Our customers inspect sewers and storm drains of 600 mm and up, and nothing we sell holds a camera at mid-height there.
We need a pipe inspection camera crawler: a steerable tractor with a camera lift, a twin lamp and a wheeled carriage for large pipes.

1. Volume: 300 a year. Works cost aim: 12,000 euro each.
2. It drives through 600 mm pipe with the camera lowered, and puts the camera on the centreline of 900 and 1000 mm pipe.
3. It straddles a ridge of debris 130 mm high and 120 mm wide.
4. It pulls 120 N on wet concrete, and runs at 18 m/min or more, forwards and back.
5. The camera turns endlessly about the pipe's axis and tilts at least 120 degrees each way. The lamp gives at least 600 lm.
6. The operator needs a view to the rear, and street crews must find the crawler with 512 Hz receivers.
7. The tractor also works alone in small pipes: at most 350 long, 150 wide and 100 mm high without wheels and cable. Its small wheels change by hand. The camera fits straight onto it. Changes are made at the van with hand tools.
8. If power fails, the crew hauls it back by the cable, with up to 500 N.
9. IP68 at 10 m of water; outdoor use in sewage and grit.
10. Two people lift it: 33 kg at most.
11. It runs on our present reel: 305 m of 6.5 mm cable with an aramid braid, two 0.75 mm² power cores and two screened pairs for CAN and balanced video. The reel gives a floating 150 V; the crawler may draw 180 W.
12. We have CNC mills and lathes, a welding bay, assembly benches and a pressure tank. Local suppliers do casting, moulding, extrusion, forging, laser cutting, spinning, printing, gear cutting, heat treatment, plating and circuit boards.

---

**What the cable and the pipe allow**

The cable comes first. 610 m of 0.75 mm² copper is about 14.2 ohm. At 1.4 A it drops 20 V, so 130 V and 182 W arrive. Sending 36 V down the cable would need 5 A and lose 71 V, which is impossible. An isolated converter on the tractor's bottom cover therefore makes 36 V, and the main board makes 12 V from that.

For pulling, I take 29.4 kg and a grip of 0.6: 29.4 x 9.81 x 0.6 = 173 N. The motors should reach that, and more power would only spin the tyres.

For the camera's height I need the tyres. They touch a round pipe about 219 mm from the middle. The centre of a 900 mm pipe then lies 397 mm above the tyres' lowest plane, and that of a 1000 mm pipe 454 mm.

**A small tractor on long legs**

The tractor must work alone, so it is a body 238 x 74 x 80 mm with three axles a side, 90 mm apart. It steers by driving its sides at different speeds, which needs no steering joints in the grit.

Each side has five gears of module 1 with 45 teeth. Axle, idler, axle fall exactly 45 mm apart. A belt would have to carry 7.2 N m / 22.5 mm = 320 N in a pocket 7.5 mm deep, and would need a tensioner.

The gear pockets leave a well 47 mm wide for the motors. Two 32 mm motors do not fit side by side, but two 22 mm ones do. Each gives 2.4 N m at 150 rpm. A bought 15:45 bevel pair turns the drive to the rear axle, and an aluminium saddle takes the motors' heat into the body.

Large tyres cannot go straight onto the tractor: its outer axles are 180 mm apart and the tyres are 230 mm across. So four sealed gear legs splay 30 degrees to the front and rear. They lift the tractor's axles to 238 mm and stretch the wheelbase to 322 mm. Chains in the legs would need tensioners and would have slack at each reversal. I use module 1.5 gears of 24, 21, 21, 21 and 40 teeth, which keep the direction and reduce by 1.67.

The wheels then turn at 150 / 3 / 1.67 = 30 rpm, or 21.7 m/min. After losses I expect 10.4 N m a side, which pulls 2 x 10.4 / 0.115 = 181 N, just above the grip.

A 6 mm stainless plate, two arched aluminium beams and four gussets join the legs under the body, with no axle across the middle. If the crawler stands on two wheels, each carries 144 N about 97 mm outside its gusset. That makes 14.0 N m, or 583 N on a pair of M5 screws 24 mm apart. A tyre that scrubs sideways in a turn can about double that, which is still little for them.

**Letting go when the power fails**

The geared motors would hold the wheels, so each side needs a clutch that opens without power, even under load. Eight 2.5 mm balls sit in the flutes of a hub, under a sliding sleeve. At the motor's peak of 3.35 N m they carry 3.35 / 0.0063 = 532 N round the hub, and push outward with up to about 200 N.

Under a plain sleeve, friction of 0.1 would ask 20 N to open it. A 4 degree cone gives back 200 x tan 4° = 14 N, so 6 N open it, and 14 N must hold it shut. A bronze fork with a 3.15:1 lever turns the solenoid's 2.5 N return spring into 7.9 N. The solenoid holds 12 N continuously; less the spring, that is 30 N at the sleeve. A hot coil holds much less, perhaps only a tenth more than is needed, and the spring's margin where the balls leave the cone is as thin. Both go on the bench first; if either fails, a larger solenoid with a stronger spring must go in.

If the wheels are stuck, the cable pulls 238 mm above the ground. Without skids that would tip the crawler over backwards at 275 x 161 / 238 = 186 N, well before 500 N. So each rear leg carries a tail skid: an arm of 8 mm aluminium plate under four of the gear case's screws, and a round shoe in line with the tyres, 500 mm behind the crawler's middle. The two skids weigh 1.4 kg and move the centre of gravity 17 mm back, so the nose lifts at 288 x 144 / 238 = 174 N.

The shoes ride 50 mm above the tyre plane and touch when the crawler has tilted 8 degrees. If the centre of gravity is 250 mm up, that brings it another 36 mm back. It is then 447 mm ahead of the shoes, and they hold up to 288 x 447 / 238 = 541 N. Raising the lift takes off some 13 mm, which leaves 525 N. At 500 N they carry (500 x 238 - 288 x 108) / 339 = 259 N. Should one shoe take it all, each of its arm's screws sees 259 x 385 / (4 x 38) = 656 N, which is little for an M4. The gusset's two M5 screws get more. Each side bears half the weight, 144 N, and if all of that stands on the shoe, it makes 144 x 388 = 55.9 N m, or 2.3 kN across each screw. A stainless M5 yields at about 3.7 kN in shear, so they hold, but this is their hardest load. The shoes drag when the front wheels climb more than about 47 mm.

**Raising and turning the camera**

A scissor lift has many joints for grit to enter, and a single arm needs a motor to level the camera. A parallelogram keeps it level with two plain links and folds flat. With a 190 mm arm moving from 1 to 73 degrees, the camera's axis stands 328 to 506 mm above the tyre plane.

Camera, lamp and head are about 2 kg: 2 x 9.81 x 0.19 = 3.7 N m, plus roughly 0.9 N m for the arm. The 0.8 N m gear motor drives a 23:1 worm. At an efficiency near 0.45 that gives 8 N m, so the lift rises even without its two gas struts, which save current. The worm's lead angle of 5.1 degrees should hold the arm without a brake. A tolerance ring slips at 13 N m, before a knock breaks teeth.

The camera's fork turns on two 6803 bearings round a fixed shaft. Its micro gear motor gives 0.18 N m; through 18:70 teeth that is 0.7 N m before losses, against perhaps 0.14 N m of seal drag. Tilt has 18:56, or 0.56 N m, for a nearly balanced head on 6700 bearings. A pin in a curved track stops it just past 135 degrees.

A motor wire for every function would need far more than the slip ring's six ways. Instead 12 V, CAN and video pass through it, and a node board in the camera does the rest. A like board sits in the lift arm. The same three-ball socket is on the tractor and on the lift head, so the camera fits both. A slotted knob locks it in half a turn.

**Making 300 a year**

Castings would save metal, but every bore and joint face would still be machined, and a porous wall leaks at 1 bar. The cost aim therefore favours milling the aluminium housings from solid and plate, with no tooling to pay off. The split rims are spun, since a former is cheap and there are 2,400 halves a year. One side cover serves both sides. Bevel gears, worm wheel, motors, bearings and seals are bought.

Most turned parts that get wet are stainless 303, which cuts faster than 316 but resists sewage less, so crews must rinse the crawler. The axles are 420, hardened under their seals. Each turning axle has a lip seal facing the grit and a greased O-ring behind it.

The cable's braid folds over a cone and is potted in the plug's taper. At 500 N the epoxy sees 500 / (π x 9.7 x 12) = 1.4 MPa. The connector hinges from level to upright. Its wires run on through a hollow hinge pin and a potted duct; the lift's feed is potted in a channel of its right side plate.

Axles, gears and side covers go onto the body first, then the motor pack from below, the hubs, front socket, boards and outer covers. The legs, the rear ones with their skids, slide over the hubs. The lift hooks onto two studs and slides back into the front socket. To free the tractor, one undoes eight M6 screws at the legs and two screws under the cradle, all with hand tools.

**Check against the brief**

- Cost: not costed; the parts must be priced against the 12,000 euro before release. Milling without tooling, spun rims, shared parts and stock gears serve it.
- 600 mm pipe: met. The crown is 509 mm above the tyre plane, and the folded lift's highest cable loop about 402.
- Centreline at 900 and 1000 mm: met; 397 and 454 lie within 328 to 506.
- Debris: met; the lowest screw in the middle is 157 mm up, and the legs leave 164 mm between them.
- Pull: met by calculation, 173 N at grip 0.6; slime will lower it, and 120 N needs 0.42. On rough concrete a snagged cable can lift the nose at about 174 N, below the motors' peak, so an accelerometer cuts the drives.
- Speed: met, 21.7 m/min.
- Camera: met; endless rotation, 135 degrees of tilt each way.
- Light: about 700 lm estimated, to be tested; it dims to under half while the lift moves, which is below 600 lm. The buyer must be asked if that will do; if not, the 12 V supply has to grow.
- Rear view: met, by a rear camera with its own lamp. Locating: there is a 512 Hz coil; its range is to be tested.
- Tractor alone: not met yet. The size is right, 310 x 131 x 89 mm, and the camera fits its front socket. A thumb on each hub's cap frees a wheel, but the small wheels themselves are still to be designed before release. To be worked out are their lock on the hub's three pins, and a tyre under 90 mm across, so that neighbours clear each other, that still keeps the belly, 36 mm below the axles, off the ground.
- Hauling back: clutch opening and cable anchor to be tested. If the wheels are stuck, the nose lifts at about 174 N, but by calculation the tail skids hold the crawler up to 525 N with the lift raised. That is 5% over 500 N on an estimated centre of gravity, which must be measured, and the skids lengthened if it lies too far back. The skids make it 826 mm long with the camera lowered, which takes more room in the manhole; the buyer has yet to say if there is enough.
- IP68 at 10 m: to be tested in the tank.
- Sewage and grit: not shown. The wheel shafts, couplings and camera shaft are soft 303 under their lip seals and need a hardened track like the axles'; then seal wear and corrosion are to be tested.
- Mass: about 29.4 kg by estimate, with the skids, to be weighed.
- Reel: not settled. Its 150 V without load is only 4 V under the converter's limit, so its tolerance and surges must be measured; if they pass 154 V, the converter needs a higher limit. 180 W: the rated 1.4 A would bring 182 W, just over the limit, and the motors' peaks would draw more. So the main board, which sees only the converter's 36 V side, turns the motors down so that it never takes more than 4 A there. Those 36 x 4 = 144 W keep the crawler within 180 W if the converter's efficiency is at least 144 / 180 = 0.8, which is to be measured; this costs some speed at the hardest pulls.

The model still lacks the tractor's own small wheels.

design.py (build123d, millimetres) builds the pieces and their assembly, and ends with product, the parts list, where each made piece names the folder of its shop programs. Its other words: bodies: what moves as one, the first standing still; joins: how the copies of a body hold; joints: a tree, each at 0 in the pose drawn; stops: copies that meet at the end of a range; loops: pins that close a linkage; couples: gears, screws, belts and cables; followers: pushed along until they touch; rolls: how it runs on the floor; springs: their two ends; order: each copy with the way it comes from, and how far; show: about six seconds of the product at work; along: threaded on before the wire is fixed; yearly: how many are made in a year; spec: the ratings, loads, sizes and flows of such a product; drives: what moves each axis; tools: tool points with their payload; harnesses: wires and cables with their ends, holds and runs, cut to length; tolerances: datums, sizes and fits that matter, by piece. Part 1 of 6:

FILE: design.py
"""Pipe inspection camera crawler, with camera lift, twin lamp and large-pipe carriage."""

from contextlib import contextmanager
from math import acos, atan, atan2, cos, degrees, hypot, pi, radians, sin, tan

from build123d import *


# ---- Fits and seals
PRESS, SLIP, LEAD_IN = 0.03, 0.05, 0.4
UNDER, OVER, SMALL_PIN = 0.02, 0.005, 2.5  # a dowel's hole is reamed undersize, and an m6 dowel is oversize
CORD, GROOVE_W, GROOVE_DEEP = 1.5, 2.1, 1.15  # O-rings
IDLER_BORE = 8.04  # the idlers' bushes are sized to 8 E7 once they are pressed in, and run on m6 dowels
PITCH = {1.6: 0.35, 2: 0.4, 2.5: 0.45, 3: 0.5, 4: 0.7, 5: 0.8, 6: 1, 8: 1.25}  # ISO 261
BEARINGS = {"6801": (12, 21, 5), "6003": (17, 35, 10), "6803": (17, 26, 5), "6700": (10, 15, 4)}
NEEDLE_D, NEEDLE_WALL = 1.5, 0.5
PCB, SPACER, SHIM = 1.6, 3, 0.5

# ---- Crawler: origin in the middle of the middle axle, y forward
BODY_X, BODY_Y, BODY_LOW, BODY_TOP, BODY_EDGE = 37, 119, -32, 48, 5
DECK_Z, DECK_REAR, DECK_FRONT = 39, -88, 82  # seat of the top cover
BAY_X, BAY_REAR, BAY_FRONT, BAY_FLOOR, BAY_R, SHELF_Y, SHELF_Z = 25.5, -82.5, 76.5, 18, 5.5, -60.5, 27  # board bay
WELL_X, WELL_REAR, WELL_FRONT, WELL_ROOF, WELL_R = 23.5, -114, 80, 15, 6.5  # motor well
BOTTOM_T, SIDE_T, SIDE_H, SIDE_BOSS = 4, 5, 57, 10.5
AXLE_PITCH, AXLE_D, AXLE_SEAT, AXLE_END, PEG_X = 90, 12, 14, 57, 50
AXLES, IDLERS = (-AXLE_PITCH, 0, AXLE_PITCH), (-AXLE_PITCH / 2, AXLE_PITCH / 2)
AXLE_SEAL, AXLE_GLAND, AXLE_GLAND_W, AXLE_TRACK = (AXLE_D, 18, 3), 14.65, 1.9, (40, 48)  # each axle's lip seal, the gland of the O-ring behind it, and their hardened track
TRAIN_M, TRAIN_Z, TRAIN_IN, TRAIN_OUT, TRAIN_KEY, TRAIN_R, IDLER_ROOM = 1, 45, 29.5, 37, 33.3, 24.2, 1  # side gears and their pocket
BEVEL_M, BEVEL_PINION, BEVEL_WHEEL, BEVEL_FACE, BEVEL_SHIFT, BEVEL_HUB, BEVEL_BACK, BEVEL_KEY = 1, 15, 45, 7, 0.35, 12.5, 22.5, 18.5
BEVEL_BORE, BEVEL_TOE, BEVEL_MOUNT = 6, 15.5, 24  # the pinion's bore, and its two faces from the apex
MOTOR_D, MOTOR_X, MOTOR_Y, MOTOR_L, MOTOR_PCD, MOTOR_BOSS, MOTOR_SHAFT, MOTOR_REACH, MOTOR_WALL = 22, 11.6, -18, 84, 17, 10, 6, 16, 6
SADDLE_REAR, SADDLE_FRONT, SADDLE_LOW, PACK_X, PROBE_D, PROBE_L, PROBE_Z = 14, 64, 3, 21, 3, 10, 10.5  # the motors' heat saddle and its thermistor
FRAME_LOW, FRAME_FLOOR, FRAME_ROOM, FRAME_BLOCK, FRAME_SEAT = -15.8, -11.3, 21.3, 28, 30  # motor frame: two heights, then lengths rearward from the motors' face
BEVEL_APEX = AXLE_PITCH + MOTOR_Y
FRAME_END, PINION_KEY = BEVEL_APEX - BEVEL_MOUNT, BEVEL_APEX - (BEVEL_TOE + BEVEL_MOUNT) / 2
CLUTCH_D, CLUTCH_BALL, CLUTCH_COUNT, CLUTCH_PCD, CLUTCH_Z, CLUTCH_CONE, CLUTCH_STROKE, CAGE_D, CAGE_END = 12, 2.5, 8, 12.6, 13, 4, 2.3, 15, 17.8  # ball clutches
SHIFT_Y, SHIFT_Z, SHIFT_R, SHIFT_T, SHIFT_NECK, SHIFT_PIN, SHIFT_SWING = 11, 21.35, 2.3, 2.2, 13.8, 3, 11.6  # their forks
SOLENOID, SOLENOID_AXIS, SOLENOID_FACE, SOLENOID_Z = (16, 15, 40), 7.9, 18, 3  # their solenoids: frame, axis, the plunger's face and the middle of the two screws
PLUNGER_D, PLUNGER_TAIL, PLUNGER_CLIP, PLUNGER_SPRING, PLUNGER_COIL, PLUNGER_EYE, PLUNGER_PIN, PLUNGER_STROKE = 7, 5.5, 9.4, 5, (7.6, 8.6), 8.3, 2, 7.5
CONVERTER, CONVERTER_Y, CONVERTER_PAD = (40, 72), 42, 4
HUB_X, HUB_D, HUB_FLAT, HUB_LOBE, HUB_FLANGE, HUB_STEP, HUB_RIM, HUB_TOP = 45, 48, 19, 44.6, 5, 14.5, 17, 20.5
PIN_D, PIN_LEAN, PIN_TIP, PIN_HOLE, SPRING_L = 4.5, 25, (22, 0, 12.5), 15, 6.5
PORT_Z, SPIGOT_D, SPIGOT_L, SLEEVE_D, SOCKET_BORE, SOCKET_FLANGE, BALL_Z, BALL_R, SOCKET_KEY = 14, 22, 22, 28, 35.5, 3, -11, 12, 16
LOCK_BACK, LOCK_UP, LOCK_THROW, LOCK_PLATE, LOCK_DETENT, BALL_SEAT = 18, 34, 2, (44, 31), 9, 1
INSERT_D, INSERT_L, INSERT_FLAT = 12, 8, 5.3
PILOT_Z, PILOT_R = -14.5, 7.9  # the pin that keys a spigot 9 before it is home, ahead of its contacts
FEED_D, FEED_FLAT, FEED_NOSE = 7, 3, 3  # the plug pair between the lift's base and its arm
CAP_Y, CAP_Z, STUD_Y, STUD_Z, SONDE_X, SONDE_Y, BAIL_X, BAIL_Y, BAIL_Z, BAIL_W = 55, 49.5, 44, 43.5, 17, -50, 33, -97, 42, 14
EYE_X, EYE_Z, EYE_T, EYE_DUCT, EYE_SCOOP = 21, 36, 10, 3, 2.7  # rear camera and lamp
HINGE_Y, KNUCKLE, KNUCKLE_L, CHEEK_X, HINGE_D, HINGE_RUN, DUCT_X, DUCT_Z, GABLE, GABLE_L, CHEEK_EDGE = -144, 14, 24, 35, 10, 12, 26, 12, 17, 11, 1.5
NUT_D, NUT_PITCH, NUT_FACE = 20, 1.5, 6.5
CATCH_R, CATCH_D, CATCH_DEEP, CATCH_SPRING, CATCH_TRAVEL, NOTCH_DEEP, NOTCH_RAMP = 13.3, 4, 10, 7, 2, 1.2, 30  # the sprung pin that locks the nut
PLUG_D, PLUG_NOSE, PLUG_FLAT, PLUG_KEY, ANCHOR_Z, ANCHOR_L, ANCHOR_WIDE, ANCHOR_NARROW, BRAID = 15, 14.9, 6.75, 11, 21, 12, 10.5, 8.9, 0.35
GUARD_D, GUARD_START, GUARD_LEAD, GUARD_R, GUARD_DROOP, GUARD_RUN, GUARD_SWING, TETHER_D = 13, 45, 16, 90, 38, 230, 6.5, 6.5
MAIN_BOARD, MAIN_Y, DRIVE_BOARD, DRIVE_X, DRIVE_Y, NODE_BOARD, LAMP_BOARD, POD_BOARD = (49, 72), -22.5, (24, 51), 12.5, 40.5, (46, 30), 19, 25
MAIN_HOLES = [(x, y) for x in (-20.5, 20.5) for y in (-26, 32)]
DRIVE_HOLES, NODE_HOLES, RING_HOLES = [(-8, -14), (8, 14)], [(-17, -11), (17, -11)], [(-17, -7.5), (17, 7.5)]

# ---- Carriage: a gear case has its origin on the input axis in its joint face, x toward the wheel, z outward
TYRE_D, TYRE_W, TYRE_X, TYRE_LUGS, BEAD_D, RIM_D, RIM_T, RIM_PILOT, RIM_SEAT, RIM_W = 230, 58, 195, 44, 120, 138, 2.5, 30, 15, 22
CASE_X, CASE_T, LID_T, CASE_HALF, CASE_DEEP, CASE_LEAN = 105, 20, 7, 39, 13, 30
DROP_M, DROP_IN, DROP_IDLER, DROP_OUT = 1.5, 24, 21, 40
DROP_PINS = [DROP_M * ((DROP_IN + DROP_IDLER) / 2 + k * DROP_IDLER) for k in range(3)]
DROP = DROP_PINS[-1] + DROP_M * (DROP_IDLER + DROP_OUT) / 2
SHAFT_D, TRACK_D, CAP_D, CAP_PCD, CAP_RING, CARRIER_L, SEAT_DEEP = 17, 20, 60, 50, 38, 17, 5.5
CUP_D, CUP_END, CUP_PLAY, WHEEL_HUB_D, WHEEL_HUB_IN, WHEEL_SHOULDER, WHEEL_END = 52, 80, 0.3, 54, 29, 38, 70
CRADLE_T, CRADLE_TOP, ARCH_Y, ARCH_T, ARCH_X, ARCH_CROWN, ARCH_FOOT, CRADLE_SCREW_Y = 6, BODY_LOW - BOTTOM_T, 112, 14, 42, -62, -95, -127
CRADLE_LOW, LID_X, BLOCK_X, BLOCK_Y = CRADLE_TOP - CRADLE_T, CASE_X - LID_T, 92, ARCH_Y - ARCH_T - 0.5
AXLE_HEIGHT = TYRE_D / 2 + DROP * cos(radians(CASE_LEAN))
SKID_T, SKID_D, SKID_L, SKID_Y, SKID_CLEAR = 8, 36, 85, -500, 50  # tail skids: the arm's plate, then the shoe and its height above the tyre plane
SKID_X, SKID_Z = CASE_X + CASE_T + SKID_T / 2, SKID_CLEAR + SKID_D / 2 - AXLE_HEIGHT

# ---- Lift: the arm has its origin on the lower pivot and runs along y; the head has its origin on the upper pivot
PIVOT_Y, PIVOT_Z, ARM_L, LIFT_ANGLE, LIFT_LOW, LIFT_HIGH = -80, 78, 190, 58, 1, 73
ARM_X, ARM_IN, ARM_TOP, ARM_LOW, ARM_NOSE, ARM_WALL, ARM_TAIL, ARM_CREASE, ARM_EDGE = 20, 16, 40, -20, 16, 7.5, 34, 118, 2.5
ARM_BOSS, ARM_SEAM, TAIL_WALL, LID_END, LID_EDGE, BUSH_D, BUSH_SUNK, PIVOT_GLAND = 23, 47, 6.2, 173, 2.4, 15, 0.8, 14.45
JOURNAL, LINK_Y, LINK_Z, LINK_X, LINK_T, STRUT_S, STRUT_X = 12, 24, -20, 22, 3, 104, 31.5
WORM_M, WORM_D, WORM_TEETH, WORM_X, WORM_HALF, WORM_START, CARRIER_REAR, CARRIER_FRONT, FLANGE_T = 1.25, 14, 23, -4.5, 6.5, 196, 13, 44.5, 4
WORM_STEP, WORM_CLIP, WORM_END, THRUST_T, SLIP_D, SLIP_W, SLIP_FROM, SLIP_BACK = 23.5, 42, 44, 5, 20, 10, -3.5, -6.5
LIFT_MOTOR_L, LIFT_SHAFT, WORM_SOCKET = 62, 4, 12
STEADY_X, STEADY_T, TRUNNION_PCD, TRUNNION_DOWEL, DOWEL_PCD = 5.2, 3, 16, (4, 12), 15
WORM_H, WORM_LEAD = (WORM_D + WORM_M * WORM_TEETH) / 2, degrees(atan(WORM_M / WORM_D))
PLATE_X, PLATE_T, PLATE_LOW, STRIP_T, STRIP_W, CHANNEL_W, CHANNEL_DEEP = 37.2, 5, 28.6, 0.8, 8, 4.4, 4
YOKE_REAR, YOKE_FRONT, YOKE_TOP, EAR_X, EAR_TOP, YOKE_DUCT = 125, 142, 51, 31, 80, 135
HEAD_X, HEAD_L, HEAD_LOW, HEAD_CROWN, HEAD_AXIS, HEAD_FORK, HEAD_WAIST, HEAD_DUCT = 28.5, 60, -27, 51, 8, 20.4, 21.3, 24.5
HEAD_TOP, HEAD_WAY, HEAD_COLLAR, HEAD_RING = HEAD_AXIS + LOCK_UP, 3.2, 1.2, 23
POD_X, POD_R, LAMP_REAR, LAMP_FRONT, LAMP_TOP, LAMP_SEAT, GLAND_X, GLAND_Y, LAMP_PLUG, POD_PADS = 50.5, 18, 38, 63, 55, 53, -14, 56.5, (14, 24), -8.5
LAMP_GLASS, LAMP_GLASS_T, LAMP_WAY, LAMP_COVER = 29, 2, 5, 2

# ---- Camera: origin on its axis in the face of the lift head, y forward; its head has z forward from the tilt axis
CAM_BACK, CAM_SEAM, CAM_BOSS, CAM_WALL, CAM_CHIN, TILT_Y = 7, 13, 25, 57.5, 65.5, 108
CAM_X, CAM_TOP, CAM_ROOM, FORK_IN, FORK_FLOOR, FORK_R, CAM_COVER, CAM_VALVE = 33.5, 37, (24, 32), 22.5, 28, 21.5, 3, 67
LOOP_W, LOOP_L = 20, 16  # the wire loop's room in the right cover
ROLL_GLAND, ROLL_SHOULDER, ROLL_LIP, ROLL_RELIEF = 19.65, (17, 20), 0.8, 0.2  # the O-ring's gland in the shoulder between the rotation bearings
FINE_M, PINION_Z, ROLL_Z, TILT_Z, TILT_IDLER_Z, ROLL_ANGLE, TILT_SLOPE = 0.5, 18, 70, 56, 42, -54, 8
TILT_RANGE, TILT_STOP, TILT_LIP, TILT_SEAT, TILT_GLAND, TILT_GEAR = 135, 10.5, 23.2, 25.1, 12.65, (29.6, 32.8)
SMALL, SMALL_L, SMALL_PCD, SMALL_SHAFT, PINION_BORE, BRACKET_Y, BRACKET_T = (10, 12), 32, 9, 3, 6, 30, 2
FACE_W, FACE_H, FACE_R, FACE_Z, RING_Z, BARREL_D, BARREL_SEAM, BARREL_END, FLUTES = 44, 52, 10, 28, 18, 43, -16, -39, 14
SPOTS, LASERS = [(x, y) for x in (-13, 13) for y in (-17, 17)], [(0, -19.5), (0, 19.5)]
BEZEL_D, WEB_Z, ZOOM_PINS = 22, 13, [(0, -15), (0, 15)]

X, Y, Z, CUT, SIDES, THIRDS = Vector(1, 0, 0), Vector(0, 1, 0), Vector(0, 0, 1), Mode.SUBTRACT, (-1, 1), (0, 120, 240)


# ---- Places
def at(point, z=Z, x=None):
    return Location(Plane(origin=point, z_dir=z, x_dir=x))


def up(z):
    return Pos(0, 0, z)


def spin(angle):
    return Rot(0, 0, angle)


def spot(place, x=0, y=0, z=0):
    return (place * Pos(x, y, z)).position


def way(place, x=0, y=0, z=1):
    return spot(place, x, y, z) - place.position


def polar(r, angle, centre=(0, 0)):
    return centre[0] + r * cos(radians(angle)), centre[1] + r * sin(radians(angle))


def ring(pcd, count, z=0, start=0):
    return [Pos(*polar(pcd / 2, start + k * 360 / count), z) for k in range(count)]


def across(side, x, y=0, z=0):
    """A place whose z points out of that side."""
    return at((side * x, y, z), X * side, Y)


HERE, FLIP = Location(), Rot(180, 0, 0)
CRAWLER = up(AXLE_HEIGHT)
PORT = at((0, BODY_Y, PORT_Z), Y, Z)
LOCK = at((LOCK_UP, 0, -LOCK_BACK), X, Y)  # on a socket
BALLS = [spin(a + 60) * at((BALL_R, 0, BALL_Z), X, Z) for a in THIRDS]
PILOT = at((PILOT_R, 0, PILOT_Z), X, Z)
CLUTCH_BALLS = [spin(k * 360 / CLUTCH_COUNT) * at((CLUTCH_PCD / 2, 0, CLUTCH_Z), X, Z) for k in range(CLUTCH_COUNT)]
PLUNGER, PROBE = Pos(0, FRAME_LOW - SOLENOID_AXIS, SOLENOID_FACE), at((0, SADDLE_FRONT, PROBE_Z), Y, X)
HUB_PINS = [spin(a) * Pos(*PIN_TIP) * Rot(0, 90 - PIN_LEAN, 0) for a in THIRDS]
EYES = at((0, -BODY_Y, EYE_Z), -Y, X)
RECEPTACLE = at((0, HINGE_Y - KNUCKLE_L, 0), -Y, X)
GUARD_END = Pos(0, -GUARD_R, GUARD_LEAD) * Rot(GUARD_DROOP, 0, 0) * Pos(0, GUARD_R, GUARD_RUN)
PACK, CONVERTER_SEAT = at((0, MOTOR_Y, 0), -Y, X), Pos(0, CONVERTER_Y, BODY_LOW + CONVERTER_PAD)
POINTER, HUB_GRUB = at((-9.5, 0, -1.5), -X), at((WHEEL_HUB_D / 2, 0, 47), X)
MAIN_SEAT = Pos(0, MAIN_Y, BAY_FLOOR + SPACER)
DRIVE_SEATS = [Pos(s * DRIVE_X, DRIVE_Y, BAY_FLOOR + SPACER) for s in SIDES]
ARM = CRAWLER * Pos(0, PIVOT_Y, PIVOT_Z) * Rot(LIFT_ANGLE, 0, 0)
HEAD = ARM * Pos(0, ARM_L, 0) * Rot(-LIFT_ANGLE, 0, 0)
LEVEL = Rot(-LIFT_ANGLE, 0, 0)  # on the arm
TAIL = LEVEL * at((0, -ARM_TAIL, 0), -Y, X)
WORM = at((WORM_X, 0, WORM_H), Y, X)
ARM_BOARD = at((-ARM_IN + 5 + SPACER, 134.5, 3.7), X, Y)
ARM_DUCT = Pos(-5, ARM_L) * spin(22) * at((0, -29, 0), -Y, X)
PIVOTS = ((ARM_BOSS, 0), (ARM_X, ARM_L))  # half the arm's width at each pivot, and its place along the arm
TRUNNION_DOWELS = ring(DOWEL_PCD, 2, PLATE_X + PLATE_T, 90)
HEAD_CHANNEL, POD_LEDS = [(0, 0), (HEAD_DUCT, HEAD_AXIS)], [polar(7, a) for a in THIRDS]
HEAD_PORT = at((0, HEAD_L, HEAD_AXIS), Y, Z)
HEAD_CLIP, ARM_CLIP, CLIP_EYE = across(1, HEAD_X, 10, 24) * spin(40), across(-1, -ARM_IN, 48, 9), (7, 3.2)
CAMERA = HEAD * Pos(0, HEAD_L, HEAD_AXIS)
CAM_BOARD = Pos(0, 30, 15.5 + SPACER)
ROLL_LINE = at((0, 0, 0), Y, X) * spin(-ROLL_ANGLE)
ROLL_MOTOR = ROLL_LINE * Pos(FINE_M * (ROLL_Z + PINION_Z) / 2, 0, BRACKET_Y + BRACKET_T) * FLIP
TILT_LINE = Pos(0, TILT_Y, 0) * Rot(TILT_SLOPE, 0, 0) * at((0, 0, 0), -X, -Y)
TILT_PINS = [FINE_M * ((TILT_Z + TILT_IDLER_Z) / 2 + k * TILT_IDLER_Z) for k in range(2)]
TILT_REACH = TILT_PINS[-1] + FINE_M * (TILT_IDLER_Z + PINION_Z) / 2
TILT_MOTOR = TILT_LINE * Pos(TILT_REACH, 0, CAM_ROOM[0])
EYE = CAMERA * at((0, TILT_Y, 0), Y, X)


def case_place(side, end):
    return at((side * CASE_X, end * AXLE_PITCH, 0), X * side, (0, end * sin(radians(CASE_LEAN)), -cos(radians(CASE_LEAN))))


# ---- Features
@contextmanager
def extruded(axis, start, end, mode=Mode.ADD):
    """A sketch across an axis, extruded from start to end. It is drawn in y, z across X; x, z across Y; x, y across Z."""
    plane = Plane.YZ.offset(start) if axis == X else Plane.XZ.offset(-start) if axis == Y else Plane.XY.offset(start)
    with BuildSketch(plane) as sketch:
        yield sketch
    extrude(sketch.sketch, amount=abs(end - start), dir=axis if end > start else -axis, mode=mode)


def rounded_line(corners, closed=True):
    """Lines through corners (u, v) or (u, v, radius)."""
    points, edges, marks = [Vector(*c[:2]) for c in corners], [], []
    for k, (corner, p) in enumerate(zip(corners, points)):
        if len(corner) < 3 or not corner[2]:
            marks.append((p, p))
            continue
        a, b = (points[k - 1] - p).normalized(), (points[(k + 1) % len(points)] - p).normalized()
        half = acos(a.dot(b)) / 2
        marks.append((p + a * (corner[2] / tan(half)), p + b * (corner[2] / tan(half))))
        edges.append(Edge.make_three_point_arc(marks[-1][0], p + (a + b).normalized() * (corner[2] / sin(half) - corner[2]), marks[-1][1]))
    edges += [Edge.make_line(a[1], b[0]) for a, b in zip(marks, marks[1:] + marks[:closed]) if (a[1] - b[0]).length > 1e-6]
    return Wire.combine(edges, 1e-5)[0]


def outline(*corners, mode=Mode.ADD):
    face = Face(rounded_line(corners))
    add(face if face.normal_at().Z > 0 else -face, mode=mode)


def rect(u0, u1, v0, v1, r=0, mode=Mode.ADD):
    outline((u0, v0, r), (u1, v0, r), (u1, v1, r), (u0, v1, r), mode=mode)


def discs(r, *centres, mode=Mode.ADD):
    with Locations(*centres):
        Circle(r, mode=mode)


def both_sides(*corners):
    return [*corners, *[(-c[0], *c[1:]) for c in reversed(corners)]]


def band(width, *corners, mode=Mode.ADD):
    """A round-ended strip along a line through corners."""
    points, flanks = [Vector(*c[:2]) for c in corners], {1: [], -1: []}
    for k, (corner, p) in enumerate(zip(corners, points)):
        a = (p - points[k - 1] if k else points[1] - p).normalized()
        b = (points[k + 1] - p).normalized() if k + 1 < len(points) else a
        for side, flank in flanks.items():
            q = p + Z.cross(a + b) * (side * width / 2 / (1 + a.dot(b)))
            flank.append((q.X, q.Y, corner[2] - side * width / 2 * (1 if a.cross(b).Z > 0 else -1) if len(corner) > 2 else 0))
    outline(*flanks[1], *reversed(flanks[-1]), mode=mode)
    discs(width / 2, corners[0], corners[-1], mode=mode)


def nose(centre, r, first, last):
    """Two corners that carry an outline from the point first, anticlockwise round a circle, to the point last."""
    a, b = [degrees(atan2(p[1] - centre[1], p[0] - centre[0]) + s * acos(r / hypot(p[0] - centre[0], p[1] - centre[1]))) for p, s in ((first, 1), (last, -1))]
    quarter = (b - a) % 360 / 4
    return [(*polar(r / cos(radians(quarter)), a + k * quarter, centre), r) for k in (1, 3)]


def half_section(steps):
    """Corners (r, z) from steps (diameter, z) or (diameter, z, chamfer)."""
    points, out = [Vector(s[0] / 2, s[1]) for s in steps], []
    for k, (step, p) in enumerate(zip(steps, points)):
        out += [p + (q - p).normalized() * step[2] for q in (points[k - 1], points[(k + 1) % len(points)])] if len(step) > 2 else [p]
    return [(p.X, p.Y) for p in out]


def revolved(*steps, mode=Mode.ADD):
    with BuildSketch(Plane.XZ) as section:
        outline(*half_section(steps))
    revolve(section.sketch, Axis.Z, mode=mode)


def ring_groove(d, floor, z, sense=1):
    """The steps of an O-ring groove in a turned outline."""
    a, b = z - sense * GROOVE_W / 2, z + sense * GROOVE_W / 2
    return (d, a), (floor, a), (floor, b), (d, b)


def holes(places, *steps):
    """Stepped holes along -z of each place, from steps (diameter, depth)."""
    corners = [(0, 0, -steps[0][1]), *[(d / 2, 0, -depth) for d, depth in steps], *[(0, 0, -steps[-1][1])] * bool(steps[-1][0])]
    cutter = Solid.revolve(Face(Wire.make_polygon(corners)), 360, Axis.Z)
    with Locations(*places):
        add(cutter, mode=CUT)


def plain(d, depth, start=0):
    return (d, start), (d, depth)


def seat(d, depth, start=0):
    return (d + 2 * LEAD_IN, start), (d, start + LEAD_IN), (d, depth)


def drilled(d, depth, start=0):
    return (d, start), (d, depth), (0, depth + d / 2 / tan(radians(59)))


def ring_seat(bore, start=0):
    """The steps of a counterbore in which an O-ring seals round a screw or a wire duct."""
    return plain(bore + 2 * CORD, start + GROOVE_DEEP, start)


def cord_groove(axis, face, into, path):
    """The groove of an O-ring that follows a path in a flat face."""
    with extruded(axis, face, face + into * GROOVE_DEEP, CUT):
        add(path(GROOVE_W / 2))
        add(path(-GROOVE_W / 2), mode=CUT)


def face_groove(axis, face, into, bore, *centres):
    with extruded(axis, face, face + into * GROOVE_DEEP, CUT):
        discs((bore + CORD + GROOVE_W) / 2, *centres)
        discs((bore + CORD - GROOVE_W) / 2, *centres, mode=CUT)


def keyseat(width, length, floor, z):
    """A DIN 6885 keyseat on the +x side of a shaft."""
    with extruded(X, floor, floor + 2 * width, CUT):
        with Locations((0, z)):
            SlotOverall(length, width, rotation=90)


def keyway(width, to, start, end):
    with extruded(Z, start, end, CUT):
        rect(0, to, -width / 2, width / 2)


def flatted(d, flat, r=2.1):
    """A circle with a flat on its -x side, which goes together one way only."""
    with BuildSketch() as shape:
        Circle(d / 2)
        rect(-d, -flat, -d, d, mode=CUT)
        fillet([v for v in shape.vertices() if v.X < 0], r)
    return shape.sketch


def insert_seat(start, end):
    """The pocket of a contact insert, which its flat clocks"""
    with extruded(Z, start, end, CUT):
        add(flatted(INSERT_D + SLIP, INSERT_FLAT + SLIP / 2))


def half_tooth(module, teeth, r, shift=0):
    """Half the angle that a 20 degree involute tooth takes at radius r."""
    base = module * teeth / 2 * cos(radians(20))
    involute = lambda a: tan(a) - a
    return (pi / 2 + 2 * shift * tan(radians(20)) - backlash(module) / module) / teeth + involute(radians(20)) - involute(acos(min(base / r, 1)))


def backlash(module):
    return 0.1 * module


def toothed(module, teeth, shift=0, tip=None):
    """A spur gear's outline, with a tooth on +x."""
    pitch = module * teeth / 2
    root, tip = pitch - 1.25 * module, tip or pitch + module
    low, edges = max(root, pitch * cos(radians(20))), []
    point = lambda k, side, r: Vector(*polar(r, k * 360 / teeth + side * degrees(half_tooth(module, teeth, r, shift))))
    for k in range(teeth):
        edges += [Edge.make_three_point_arc(*[point(k, s, r) for r in (low, (low + tip) / 2, tip)]) for s in SIDES]
        edges += [Edge.make_line(point(k, s, root), point(k, s, low)) for s in SIDES if low > root]
        edges += [Edge.make_three_point_arc(point(k, -1, tip), point(k, 0, tip), point(k, 1, tip)), Edge.make_line(point(k, 1, root), point(k + 1, -1, root))]
    face = Face(Wire.combine(edges, 1e-5)[0])
    return face if face.normal_at().Z > 0 else -face


def gear_rim(module, teeth, start, end):
    with extruded(Z, start, end):
        add(toothed(module, teeth))


def rim_edges(part, axis, end=-1):
    return part.faces().sort_by(Axis((0, 0, 0), axis))[end].outer_wire().edges()


class Screws:
    """A set of like screws: their places (under the head, z outward), and the holes that they need."""

    KINDS = {"Cap": "ISO4762", "Countersunk": "ISO10642", "Button": "ISO7380", "Flat": "ISO7046"}
    CAP_HEAD = {2: 3.8, 2.5: 4.5, 3: 5.5, 4: 7, 5: 8.5, 6: 10, 8: 13}
    CLEAR = {1.6: 1.8, 2: 2.4, 2.5: 2.9, 3: 3.4, 4: 4.5, 5: 5.5, 6: 6.6, 8: 9}

    def __init__(self, kind, d, length, grip, places):
        self.kind, self.d, self.length, self.grip, self.places = kind, d, length, grip, places
        self.name = f"{kind} screw M{d}x{length}"

    def on(self, *frames):
        return [frame * place for frame in frames or [HERE] for place in self.places]

    def clear(self, *frames, sunk=0):
        d, head = self.CLEAR[self.d], 2.24 * self.d
        if self.kind in ("Countersunk", "Flat"):
            holes(self.on(*frames), (head, 0), (d, (head - d) / 2), (d, self.grip))
        else:
            holes(self.on(*frames), *plain(self.CAP_HEAD[self.d] + 0.5, 0, -sunk) * bool(sunk), *plain(d, self.grip))

    def tap(self, *frames, through=0):
        pitch = PITCH[self.d]
        if through:
            holes(self.on(*frames), *plain(self.d, self.grip + through, self.grip))
        else:
            holes(self.on(*frames), *tapped(self.d, self.length + 2 * pitch, self.grip))


def tapped(d, depth, start=0):
    return *plain(d, depth, start), *drilled(d - PITCH[d], depth + 2 * PITCH[d], depth)


TOP_SCREWS = Screws("Cap", 3, 8, 3, [Pos(s * 32.5, y, DECK_Z + 3) for s in SIDES for y in (-76, -40, -4, 30, 74)])
BOTTOM_SCREWS = Screws("Countersunk", 3, 10, BOTTOM_T, [at((s * 31, e * y, CRADLE_TOP), -Z) for s in SIDES for e in SIDES for y in (16, 60, 106)])
SIDE_SCREWS = Screws("Countersunk", 3, 10, SIDE_T, [Pos(y + e * AXLE_PITCH / 4, s * 23, SIDE_T) for y in AXLES for e in SIDES for s in SIDES])
BOSS_SCREWS = Screws("Countersunk", 3, 6, 1.9, [Pos(y + 13.3, 0, SIDE_BOSS) for y in AXLES])
PACK_SCREWS = Screws("Countersunk", 3, 8, BAY_FLOOR - WELL_ROOF, [at((s * PACK_X, BAY_FLOOR, z), Y) for s in SIDES for z in (MOTOR_WALL / 2, 37.5)])
MOTOR_SCREWS = Screws("Cap", 2, 10, MOTOR_WALL, ring(MOTOR_PCD, 3, MOTOR_WALL, 90))
SOLENOID_SCREWS = Screws("Countersunk", 3, 6, FRAME_FLOOR - FRAME_LOW, [at((0, FRAME_FLOOR, SOLENOID_Z + e * 7.5), Y) for e in SIDES])
SADDLE_SCREWS = Screws("Countersunk", 3, 8, BAY_FLOOR - WELL_ROOF, [Pos(s * PACK_X, y, BAY_FLOOR) for s in SIDES for y in (SADDLE_REAR + 3, SADDLE_FRONT - 3)])
CONVERTER_SCREWS = Screws("Button", 3, 6, 2, [Pos(s * 15, e * 32.3, 2) for s in SIDES for e in SIDES])
HUB_SCREW = Screws("Countersunk", 4, 8, 3.5, [up(AXLE_END - HUB_X + 3.5)])
SOCKET_SCREWS = Screws("Countersunk", 3, 8, SOCKET_FLANGE, ring(42, 4, SOCKET_FLANGE, 45))
LOCK_SCREWS = Screws("Countersunk", 3, 8, 3, [Pos(s * 14, e * 10.5) for s in SIDES for e in SIDES])
CAP_SCREWS = Screws("Button", 3, 6, 1.8, [Pos(s * 19.5, 0, 1.8) for s in SIDES])
SONDE_SCREWS = Screws("Countersunk", 2, 6, 3, [Pos(0, e * 27, 3) for e in SIDES])
BAIL_SCREWS = Screws("Cap", 3, 10, 5, [Pos(s * 6, 0, 5) for s in SIDES])
EYE_SCREW = Screws("Countersunk", 4, 16, EYE_T - EYE_SCOOP, [up(EYE_T - EYE_SCOOP)])
CHEEK_SCREWS = {s: Screws("Cap", 4, 12, 6, [at((s * 27.5, -BODY_Y - 6, z), -Y) for z in (-17, 16.5)]) for s in SIDES}
FLANGE_SCREWS = Screws("Cap", 2.5, 8, 3, [Pos(s * 10, e * 10, 3) for s in SIDES for e in SIDES])
MAIN_SCREWS, DRIVE_SCREWS, NODE_SCREWS = [Screws("Cap", 2.5, 8, PCB + SPACER, [Pos(x, y, PCB) for x, y in h]) for h in (MAIN_HOLES, DRIVE_HOLES, NODE_HOLES)]
CASE_SCREWS = Screws("Button", 4, 25, CASE_T, [*[Pos(u, s * 32, CASE_T) for u in (-17, 30, 71, 111) for s in SIDES], Pos(DROP + 40, 0, CASE_T)])
REAR_CASE_SCREWS = Screws("Button", 4, 25, CASE_T, [*[Pos(u, s * 32, CASE_T) for u in (-17, 111) for s in SIDES], Pos(DROP + 40, 0, CASE_T)])
SKID_SCREWS = Screws("Button", 4, 35, CASE_T + SKID_T, [Pos(u, s * 32, CASE_T + SKID_T) for u in (30, 71) for s in SIDES])  # the rear cases' other four
SHOE_SCREW = Screws("Cap", 8, 20, SKID_T, [up(-SKID_T) * FLIP])
CARRIER_SCREWS = Screws("Cap", 3, 8, 4.5, ring(CAP_PCD, 6, 4.5, 30))
END_CAP_SCREWS = Screws("Cap", 3, 14, 10.5, ring(CAP_PCD, 6, 10.5, 30))
GUSSET_SCREWS = Screws("Countersunk", 5, 16, LID_T, [across(1, CASE_X, 0, z) for z in (-50, -74)])
STUD_SCREWS = Screws("Cap", 6, 35, 20, [at((x, 0, CRADLE_LOW - 20), -Z) for x in (56, 77)])
BLOCK_SCREWS = Screws("Cap", 6, 20, 14, [at((s * x, 0, CRADLE_LOW - 14), -Z) for s in SIDES for x in (66, 84)])
WHEEL_SCREW = Screws("Cap", 8, 16, 2.5, [up(WHEEL_END + 2)])
RIM_SCREWS = Screws("Cap", 5, 16, 2 * RIM_T, ring(42, 6, RIM_T))
YOKE_SCREWS = {s: Screws("Countersunk", 4, 12, PLATE_T, [across(s, PLATE_X + PLATE_T, 134, z) for z in (0, 45)]) for s in SIDES}
TRUNNION_SCREWS = {s: Screws("Countersunk", 3, 12, PLATE_T, [Pos(*polar(TRUNNION_PCD / 2, a), PLATE_X + PLATE_T) for a in angles]) for s, angles in zip(SIDES, ((-150, -30, 30, 150), (-90, 0, 90)))}
ARM_SCREWS = Screws("Cap", 2.5, 6, 1.4, [across(1, ARM_IN + 1.4, s, h) for s, h in (
    (-29.5, 18), *[(s, ARM_TOP - LID_EDGE) for s in (2, 40, 78, 116)], (169, 20.5), (169, -15.3), *[(s, ARM_LOW + LID_EDGE) for s in (18, 56, 94, 132)])])
HEAD_COVER_SCREWS = Screws("Countersunk", 2, 6, 2, [Pos(u, e * v, 2) for u, v in ((9.5, 9.7), (29, 9)) for e in SIDES])
TAIL_SCREWS = Screws("Countersunk", 2, 6, 3, [Pos(s * 13, y, 3) for s in SIDES for y in (-4, 12)])
BLOCK_MOUNT = Screws("Countersunk", 5, 12, ARM_X - ARM_IN, [across(-1, ARM_X, 32 + e * 6, e * 6.5) for e in SIDES])
LIFT_FLANGE_SCREWS = Screws("Cap", 3, 10, FLANGE_T, [at((2, CARRIER_FRONT + FLANGE_T, h), Y) for h in (-6, 5)])
LIFT_MOTOR_SCREWS = Screws("Countersunk", 2, 8, FLANGE_T, ring(MOTOR_PCD, 3, FLANGE_T, 90))
LAMP_SCREWS = Screws("Cap", 4, 20, LAMP_TOP - HEAD_TOP, [Pos(s * 16, 19.5, LAMP_TOP) for s in SIDES])
LAMP_COVER_SCREWS = Screws("Countersunk", 2, 6, LAMP_COVER, [at((x, LAMP_FRONT + LAMP_COVER, z), Y) for x, z in [*both_sides((33.5, -5), (39, 22.5), (27, 51.5)), (0, 51.5)]])
CLIP_SCREW = Screws("Button", 3, 6, 1.5, [up(1.5)])
CHASSIS_SCREWS = Screws("Countersunk", 3, 12, CAM_SEAM - CAM_BACK, [at((s * 29, CAM_BACK, e * 12), -Y) for s in SIDES for e in SIDES])
FORK_SCREWS = Screws("Countersunk", 2, 8, CAM_COVER, [Pos(y, e * 20.5, CAM_COVER) for y in (22, 73, 100) for e in SIDES])
BROW_SCREW = Screws("Cap", 2.5, 6, 0, [Pos(29, 54, 25.5)])
SMALL_SCREWS = {t: Screws("Flat", 1.6, t + 2, t, ring(SMALL_PCD, 2, t, 90)) for t in (2, 4)}
BRACKET_SCREWS = Screws("Cap", 2.5, 10, BRACKET_T + SPACER + 1, [at((x, BRACKET_Y + BRACKET_T + SPACER + 1, -25), Y) for x in (-9.5, -1)])
RING_SCREWS = Screws("Cap", 2, 5, PCB, [Pos(x, y, RING_Z + PCB) for x, y in RING_HOLES])
ZOOM_SCREWS = Screws("Cap", 2, 5, 2, [Pos(-8.7, e * 8.7, -6) for e in SIDES])


# ---- Crawler body
def train_pocket(grow=0):
    with BuildSketch() as pocket:
        discs(TRAIN_R + grow, *[(y, 0) for y in AXLES + IDLERS])
        fillet([v for v in pocket.vertices() if abs(v.Y) > 1], 6 - grow)
    return pocket.sketch


def side_path(grow=0):
    return train_pocket(2 + grow)


def bay_path(x, rear, front, r, grow):
    with BuildSketch() as path:
        rect(-x - grow, x + grow, rear - grow, front + grow, r + grow)
    return path.sketch


def top_path(grow=0):
    return bay_path(BAY_X, BAY_REAR, BAY_FRONT, BAY_R, 2.3 + grow)


def bottom_path(grow=0):
    return bay_path(WELL_X, WELL_REAR, WELL_FRONT, WELL_R, 2.3 + grow)


def duct_path(grow=0):
    with BuildSketch() as path:
        band(11 + 2 * grow, (0, DUCT_Z), (DUCT_X, 0))
    return path.sketch


def lock_outline(grow=0):
    with BuildSketch() as plate:
        Circle(LOCK_PLATE[0] / 2 + grow)
        Rectangle(2 * LOCK_PLATE[0], LOCK_PLATE[1] + 2 * grow, mode=Mode.INTERSECT)
        fillet([v for v in plate.vertices() if abs(v.Y) > 1], 6.3 + grow)
    return plate.sketch


def socket_room(port, depth):
    """The bore of a camera socket with the seat of its lock"""
    floor = SPIGOT_L + INSERT_L + GROOVE_DEEP
    holes([port], *seat(SOCKET_BORE, floor), *plain(16, depth, floor))
    SOCKET_SCREWS.tap(port)
    with BuildSketch(Plane(port * LOCK)) as recess:
        add(lock_outline())
    extrude(recess.sketch, amount=-3, mode=CUT)
    holes([port * LOCK], *plain(22.5, 5.1, 3), *seat(12, 19, 5.1))
    holes([port * LOCK * Pos(0, LOCK_DETENT)], *plain(4, 10.1, 5.1))
    LOCK_SCREWS.tap(port * LOCK)


def make_body():
    with BuildPart() as body:
        with extruded(Y, -BODY_Y, BODY_Y):
            outline(*both_sides((BODY_X, BODY_LOW), (BODY_X, BODY_TOP - BODY_EDGE), (BODY_X - BODY_EDGE, BODY_TOP)))
        with extruded(Z, DECK_Z, BODY_TOP, CUT):
            rect(-BODY_X, BODY_X, DECK_REAR, DECK_FRONT)
        with extruded(Z, BAIL_Z, BODY_TOP, CUT):
            rect(-BODY_X, BODY_X, BAIL_Y - BAIL_W / 2 - 0.2, BAIL_Y + BAIL_W / 2 + 0.2)
        holes([across(s, BODY_X, BAIL_Y, BAIL_Z + 2.5) for s in SIDES], *plain(16, BODY_X - BAIL_X))  # scallops for the bail's hooks
        with extruded(Z, SHELF_Z, DECK_Z, CUT):  # board bay
            rect(-BAY_X, BAY_X, BAY_REAR, BAY_FRONT, BAY_R)
        with extruded(Z, BAY_FLOOR, SHELF_Z, CUT):
            rect(-BAY_X, BAY_X, SHELF_Y, BAY_FRONT, BAY_R)
            rect(-7, 7, -78, SHELF_Y + 10, BAY_R)
        with extruded(Z, BODY_LOW, WELL_ROOF, CUT):  # motor well
            rect(-WELL_X, WELL_X, WELL_REAR, WELL_FRONT, WELL_R)
        with extruded(Z, WELL_ROOF, SHELF_Z - 3, CUT):  # room for the bevel wheels
            rect(-WELL_X, WELL_X, WELL_REAR, SHELF_Y - 3, WELL_R)
        with extruded(Z, WELL_ROOF, BAY_FLOOR, CUT):  # way for the motor leads
            rect(-20, 20, 67, BAY_FRONT, 4.5)
        cord_groove(Z, DECK_Z, -1, top_path)
        cord_groove(Z, BODY_LOW, 1, bottom_path)
        for s in SIDES:
            with extruded(X, s * TRAIN_IN, s * BODY_X, CUT):
                add(train_pocket())
            cord_groove(X, s * BODY_X, -s, side_path)
            CHEEK_SCREWS[s].tap()
        holes([across(s, TRAIN_IN, y) for s in SIDES for y in AXLES], *seat(21, 5), *plain(18, 6, 5))  # 6801 seats
        holes([across(s, TRAIN_IN, y) for s in SIDES for y in IDLERS], *seat(8 - UNDER, TRAIN_IN - WELL_X))
        socket_room(PORT, BODY_Y - BAY_FRONT)
        holes([EYES * Pos(s * EYE_X, 0) for s in SIDES], *plain(13, 13))
        holes([EYES * Pos(s * EYE_X, -EYE_DUCT) for s in SIDES], *plain(5, 42, 13))  # wire ducts
        holes([at((0, -BODY_Y, DUCT_Z), -Y)], *seat(7, BODY_Y + WELL_REAR))
        holes([at((0, BLOCK_Y, BODY_LOW), -Z)], *tapped(6, 13))
        SIDE_SCREWS.tap(*[across(s, BODY_X) for s in SIDES])
        TOP_SCREWS.tap()
        BOTTOM_SCREWS.tap()
        EYE_SCREW.tap(EYES)
        BAIL_SCREWS.tap(Pos(0, BAIL_Y, BAIL_Z))
        PACK_SCREWS.clear(PACK)
        SADDLE_SCREWS.clear()
        MAIN_SCREWS.tap(MAIN_SEAT, through=BAY_FLOOR - WELL_ROOF)
        DRIVE_SCREWS.tap(*DRIVE_SEATS, through=BAY_FLOOR - WELL_ROOF)
    return body.part


def make_top_cover():
    with BuildPart() as cover:
        with extruded(Z, DECK_Z, BODY_TOP):
            rect(-BODY_X, BODY_X, DECK_REAR + 0.2, DECK_FRONT - 0.2)
        tip_x, tip_z, reach = BODY_X + 0.5, BODY_TOP - BODY_EDGE - 0.5, BODY_EDGE + 1
        for s in SIDES:  # the edge chamfers run out on both sides of the lift studs
            for start, end in ((DECK_REAR, STUD_Y - 10), (DECK_FRONT, STUD_Y + 10)):
                with extruded(Y, start, end, CUT):
                    outline((s * tip_x, tip_z), (s * tip_x + reach, tip_z + reach), (s * tip_x - reach, tip_z + reach))
                holes([Pos(s * tip_x, end, tip_z + reach) * spin(90 - 90 * s)], (2 * reach, 0), (0, reach))
        with extruded(Z, BODY_TOP, CAP_Z):
            rect(-23, 23, CAP_Y - 23, CAP_Y + 23, 3)
        chamfer(rim_edges(cover, Z), 0.6)
        with extruded(Z, DECK_Z, DECK_Z + 2.5, CUT):
            rect(-BAY_X, BAY_X, BAY_REAR, BAY_FRONT, BAY_R)
        with extruded(Z, BODY_TOP - 4.5, BODY_TOP, CUT):  # bed of the sonde coil
            band(6.4, (SONDE_X, SONDE_Y - 20), (SONDE_X, SONDE_Y + 20))
        holes([Pos(SONDE_X, SONDE_Y + 20, BODY_TOP)], *plain(4, 7, 4.5))
        holes([Pos(0, CAP_Y, CAP_Z)], *plain(5, 8))
        holes([across(s, BODY_X, STUD_Y, STUD_Z) for s in SIDES], *tapped(4, 7.5))
        TOP_SCREWS.clear(sunk=6)
        CAP_SCREWS.tap(Pos(0, CAP_Y, CAP_Z))
        SONDE_SCREWS.tap(Pos(SONDE_X, SONDE_Y, BODY_TOP))
    return cover.part


def make_bottom_cover():
    with BuildPart() as cover:
        with extruded(Z, CRADLE_TOP, BODY_LOW):
            rect(-BODY_X, BODY_X, -BODY_Y, BODY_Y, 2)
            discs(3.3, (0, BLOCK_Y), mode=CUT)
        with extruded(Z, BODY_LOW, BODY_LOW + CONVERTER_PAD), Locations((0, CONVERTER_Y)):  # takes the converter's screws and heat
            RectangleRounded(*CONVERTER, 3)
        BOTTOM_SCREWS.clear()
        CONVERTER_SCREWS.tap(CONVERTER_SEAT)
    return cover.part


def make_side_cover():
    with BuildPart() as cover:
        with extruded(Z, 0, SIDE_T):
            RectangleRounded(2 * BODY_Y, SIDE_H, 3)
        chamfer(rim_edges(cover, Z), 1)
        with Locations(*[(y, 0, SIDE_T) for y in AXLES]):
            Cone(23, 23 - (SIDE_BOSS - SIDE_T), SIDE_BOSS - SIDE_T, align=(Align.CENTER, Align.CENTER, Align.MIN))
        web = 5 + AXLE_GLAND_W  # the fill pressure holds the O-ring against this web, and the water holds the lip seal against it
        holes([Pos(y, 0) * FLIP for y in AXLES], *seat(21, 5), *seat(AXLE_GLAND, web, 5), *plain(AXLE_D + 0.3, SIDE_BOSS, web))  # 6801 seats and glands
        holes([Pos(y, 0, SIDE_BOSS) for y in AXLES], *seat(*AXLE_SEAL[1:]))
        holes([Pos(y, 0) * FLIP for y in IDLERS], *plain(20, IDLER_ROOM), *seat(8 + SLIP, 3.9, IDLER_ROOM))
        SIDE_SCREWS.clear()
        BOSS_SCREWS.clear()
        BOSS_SCREWS.tap()
    return cover.part


def make_port_cap():
    with BuildPart() as cap:
        revolved((19, 0), (46, 0), (46, 1.8, 0.5), (25.5, 1.8), (21, 3.5), (2.5, 3.5), (2.5, 1.8), (19, 1.8))
        CAP_SCREWS.clear()
    return cap.part


def make_sonde_cover():
    with BuildPart() as cover:
        with extruded(Z, 0, 3):
            SlotOverall(66, 12, rotation=90)
        chamfer(rim_edges(cover, Z), 2)
        with extruded(Z, 0, 1.2, CUT):
            SlotOverall(46, 5.4, rotation=90)
        SONDE_SCREWS.clear()
    return cover.part


def make_bail_bar():
    with BuildPart() as bar:
        with extruded(X, -BAIL_X, BAIL_X):
            outline(*both_sides((BAIL_W / 2, 0), (BAIL_W / 2, 9, 6)))
        holes([across(s, BAIL_X, 0, 4.5) for s in SIDES], *drilled(4, 10))  # for the hooks of the lowering bail
        BAIL_SCREWS.clear(sunk=4)
    return bar.part


def make_lift_stud():
    with BuildPart() as stud:
        revolved((0, -6), (4, -6, 0.5), (4, -1.4), (3, -1.4), (3, 0), (7, 0), (7, 5.5), (12, 5.5), (12, 8.5, 0.6), (0, 8.5))
        with extruded(Z, 7.3, 8.5, CUT):
            Rectangle(14, 1.6)
    return stud.part


def axle(inner_end):
    revolved((0, inner_end), (AXLE_D, inner_end, 0.5), (AXLE_D, TRAIN_IN), (AXLE_SEAT + PRESS, TRAIN_IN, 0.3),
             (AXLE_SEAT + PRESS, TRAIN_OUT - 0.2, 0.3), (AXLE_D, TRAIN_OUT - 0.2), (AXLE_D, AXLE_END, 0.8), (0, AXLE_END))
    keyseat(4, 10, 4.5, TRAIN_KEY)
    holes([at((-AXLE_D / 2, 0, PEG_X), -X)], *plain(3 - UNDER, AXLE_D))
    HUB_SCREW.tap(up(HUB_X))


def make_axle():
    with BuildPart() as shaft:
        axle(TRAIN_IN - 5)
    return shaft.part

def make_drive_axle():
    with BuildPart() as shaft:
        axle(BEVEL_HUB - 2.5)
        revolved((11.5, BEVEL_HUB - 1.1), (AXLE_SEAT, BEVEL_HUB - 1.1), (AXLE_SEAT, BEVEL_HUB), (11.5, BEVEL_HUB), mode=CUT)  # DIN 471 groove
        keyseat(4, 12, 3.5, BEVEL_KEY)
    return shaft.part


def make_axle_gear():
    with BuildPart() as gear:
        gear_rim(TRAIN_M, TRAIN_Z, 0, 6)
        holes([up(6)], *seat(AXLE_SEAT, 5.6), (AXLE_SEAT + 0.8, 6))
        keyway(4, 8.8, 0, 6)
    return gear.part


def make_body_idler():
    with BuildPart() as gear:
        gear_rim(TRAIN_M, TRAIN_Z, 0.6, 6.6)
        revolved((0, 0), (17, 0), (17, 8), (0, 8))
        holes([up(8)], *seat(12, 8))
    return gear.part


# ---- Motor pack: z rearward from the motors' face, y up
def motor_place(side):
    return Pos(side * MOTOR_X, 0) * spin(90 * side)


def make_motor_frame():
    """Holds both motors and both pinions' bearings in line, with the clutches in the trough between them."""
    with BuildPart() as frame:
        half, axes = WELL_X - 0.1, [Pos(s * MOTOR_X, 0) for s in SIDES]
        for start, end, top in ((0, FRAME_END, WELL_ROOF), (-10, 0, FRAME_FLOOR)):
            with extruded(Z, start, end):
                rect(-half, half, FRAME_LOW, top)
        with extruded(Y, FRAME_FLOOR, WELL_ROOF, CUT):
            rect(-FRAME_ROOM, FRAME_ROOM, MOTOR_WALL, FRAME_BLOCK, 3.1)
        with extruded(Y, FRAME_LOW, -6, CUT):  # the forks' window, whose rear edge stops them
            rect(-WELL_X, WELL_X, SHIFT_Z - SHIFT_R - 0.55, FRAME_BLOCK)
        with extruded(Y, WELL_ROOF - 1, WELL_ROOF, CUT):  # clears the tips of the main board's screws
            rect(-WELL_X, WELL_X, FRAME_BLOCK - 1, FRAME_BLOCK + 6)
        holes([across(1, half, SHIFT_Y, SHIFT_Z)], *plain(SHIFT_PIN + SLIP, 2 * half))
        holes([axis * FLIP for axis in axes], *seat(MOTOR_BOSS + SLIP, MOTOR_WALL))
        holes([axis * up(FRAME_END) for axis in axes], *seat(21, FRAME_END - FRAME_SEAT), *plain(19.2, FRAME_END - FRAME_BLOCK + 2, FRAME_END - FRAME_SEAT))  # 6801 seats
        MOTOR_SCREWS.clear(*[motor_place(s) for s in SIDES])
        SOLENOID_SCREWS.clear(*axes)
        PACK_SCREWS.tap()
    return frame.part


def make_motor_saddle():
    """Leads the motors' heat into the roof of the well. It is bonded to them with its top and the frame's on one flat plate, so that its screws bend nothing."""
    with BuildPart() as saddle:
        with extruded(Y, SADDLE_REAR, SADDLE_FRONT):
            rect(0.1 - WELL_X, WELL_X - 0.1, SADDLE_LOW, WELL_ROOF)
            discs(MOTOR_D / 2 + SLIP, (-MOTOR_X, 0), (MOTOR_X, 0), mode=CUT)
        holes(DRIVE_SCREWS.on(*DRIVE_SEATS), *plain(4, DRIVE_SCREWS.length + 1))  # clears the tips of the drive boards' screws
        holes([PROBE], *drilled(PROBE_D + SLIP, PROBE_L))
        SADDLE_SCREWS.tap()
    return saddle.part


def make_bearing_spacer():
    _, d, width = BEARINGS["6801"]
    return sleeve(d - 3, d - 0.1, FRAME_END - FRAME_SEAT - 2 * width, 0.3)


def d_bore(shaft):
    """The diameter of a bore for a motor's D shaft, and its flat's distance from the axis."""
    return shaft + SLIP, shaft / 2 - 0.47


def d_section(shaft):
    d, flat = d_bore(shaft)
    Circle(d / 2)
    rect(flat, d, -d, d, mode=CUT)


def make_clutch_hub():
    """Its flutes meet the balls at 21 degrees, so that torque drives them outward, with 60 N in all for each N m."""
    with BuildPart() as hub:
        revolved((0, MOTOR_WALL + 0.3), (CLUTCH_D, MOTOR_WALL + 0.3, 0.3), (CLUTCH_D, MOTOR_REACH, 0.3), (0, MOTOR_REACH))
        with extruded(Z, CLUTCH_Z - 2, MOTOR_REACH, CUT), PolarLocations(CLUTCH_PCD / 2, CLUTCH_COUNT):
            Circle((CLUTCH_BALL + SLIP) / 2)
        with extruded(Z, 0, MOTOR_REACH, CUT):
            d_section(MOTOR_SHAFT)
    return hub.part


def make_pinion_shaft():
    """Carries the bevel pinion in two 6801 bearings; its cup is the cage of the clutch's balls."""
    with BuildPart() as shaft:
        mouth, bore, floor, d, end = CLUTCH_Z - 3, CLUTCH_D + 0.15, MOTOR_REACH + 0.3, BEVEL_BORE - UNDER, BEVEL_APEX - BEVEL_TOE + 0.5
        revolved((0, floor), (bore, floor), (bore, mouth, 0.3), (CAGE_D, mouth, 0.3), (CAGE_D, CAGE_END, 0.3), (12, CAGE_END), (12, FRAME_SEAT - 1.1), (11.5, FRAME_SEAT - 1.1),
                 (11.5, FRAME_SEAT), (12, FRAME_SEAT), (12, FRAME_END, 0.3), (d, FRAME_END), (d, end, 0.3), (0, end))
        holes(CLUTCH_BALLS, *plain(CLUTCH_BALL + 0.1, 1, -2))
        keyseat(2, 8, 1.8, PINION_KEY)
    return shaft.part


def clutch_track():
    """The steps of the sleeve's bore on which the balls bear: land, cone and ramp."""
    bore, free, land = CLUTCH_PCD + CLUTCH_BALL, CLUTCH_D + 2 * CLUTCH_BALL + 0.2, CLUTCH_Z - 0.7
    wide = bore + 2 * tan(radians(CLUTCH_CONE))
    return (bore, CAGE_END + 0.2), (bore, land + 1), (wide, land), (free, land - (free - wide) / 2)


def make_clutch_sleeve():
    """Its ramp presses the balls into the flutes, and its slight cone holds them there. The cone all but cancels friction: at the motor's peak of 3.35 N m, 6 N open it and 14 N keep it shut."""
    with BuildPart() as part:
        track, front, a, b = clutch_track(), CLUTCH_Z - 3.5, SHIFT_Z - SHIFT_R - SLIP, SHIFT_Z + SHIFT_R + SLIP
        revolved((track[-1][0], front), (18.8, front), (18.8, CLUTCH_Z + 1), (17, CLUTCH_Z + 2), (17, a), (SHIFT_NECK, a), (SHIFT_NECK, b), (17, b), (17, b + 1.3, 0.3), (12.15, b + 1.3),
                 (12.15, track[0][1]), *track)
    return part.part
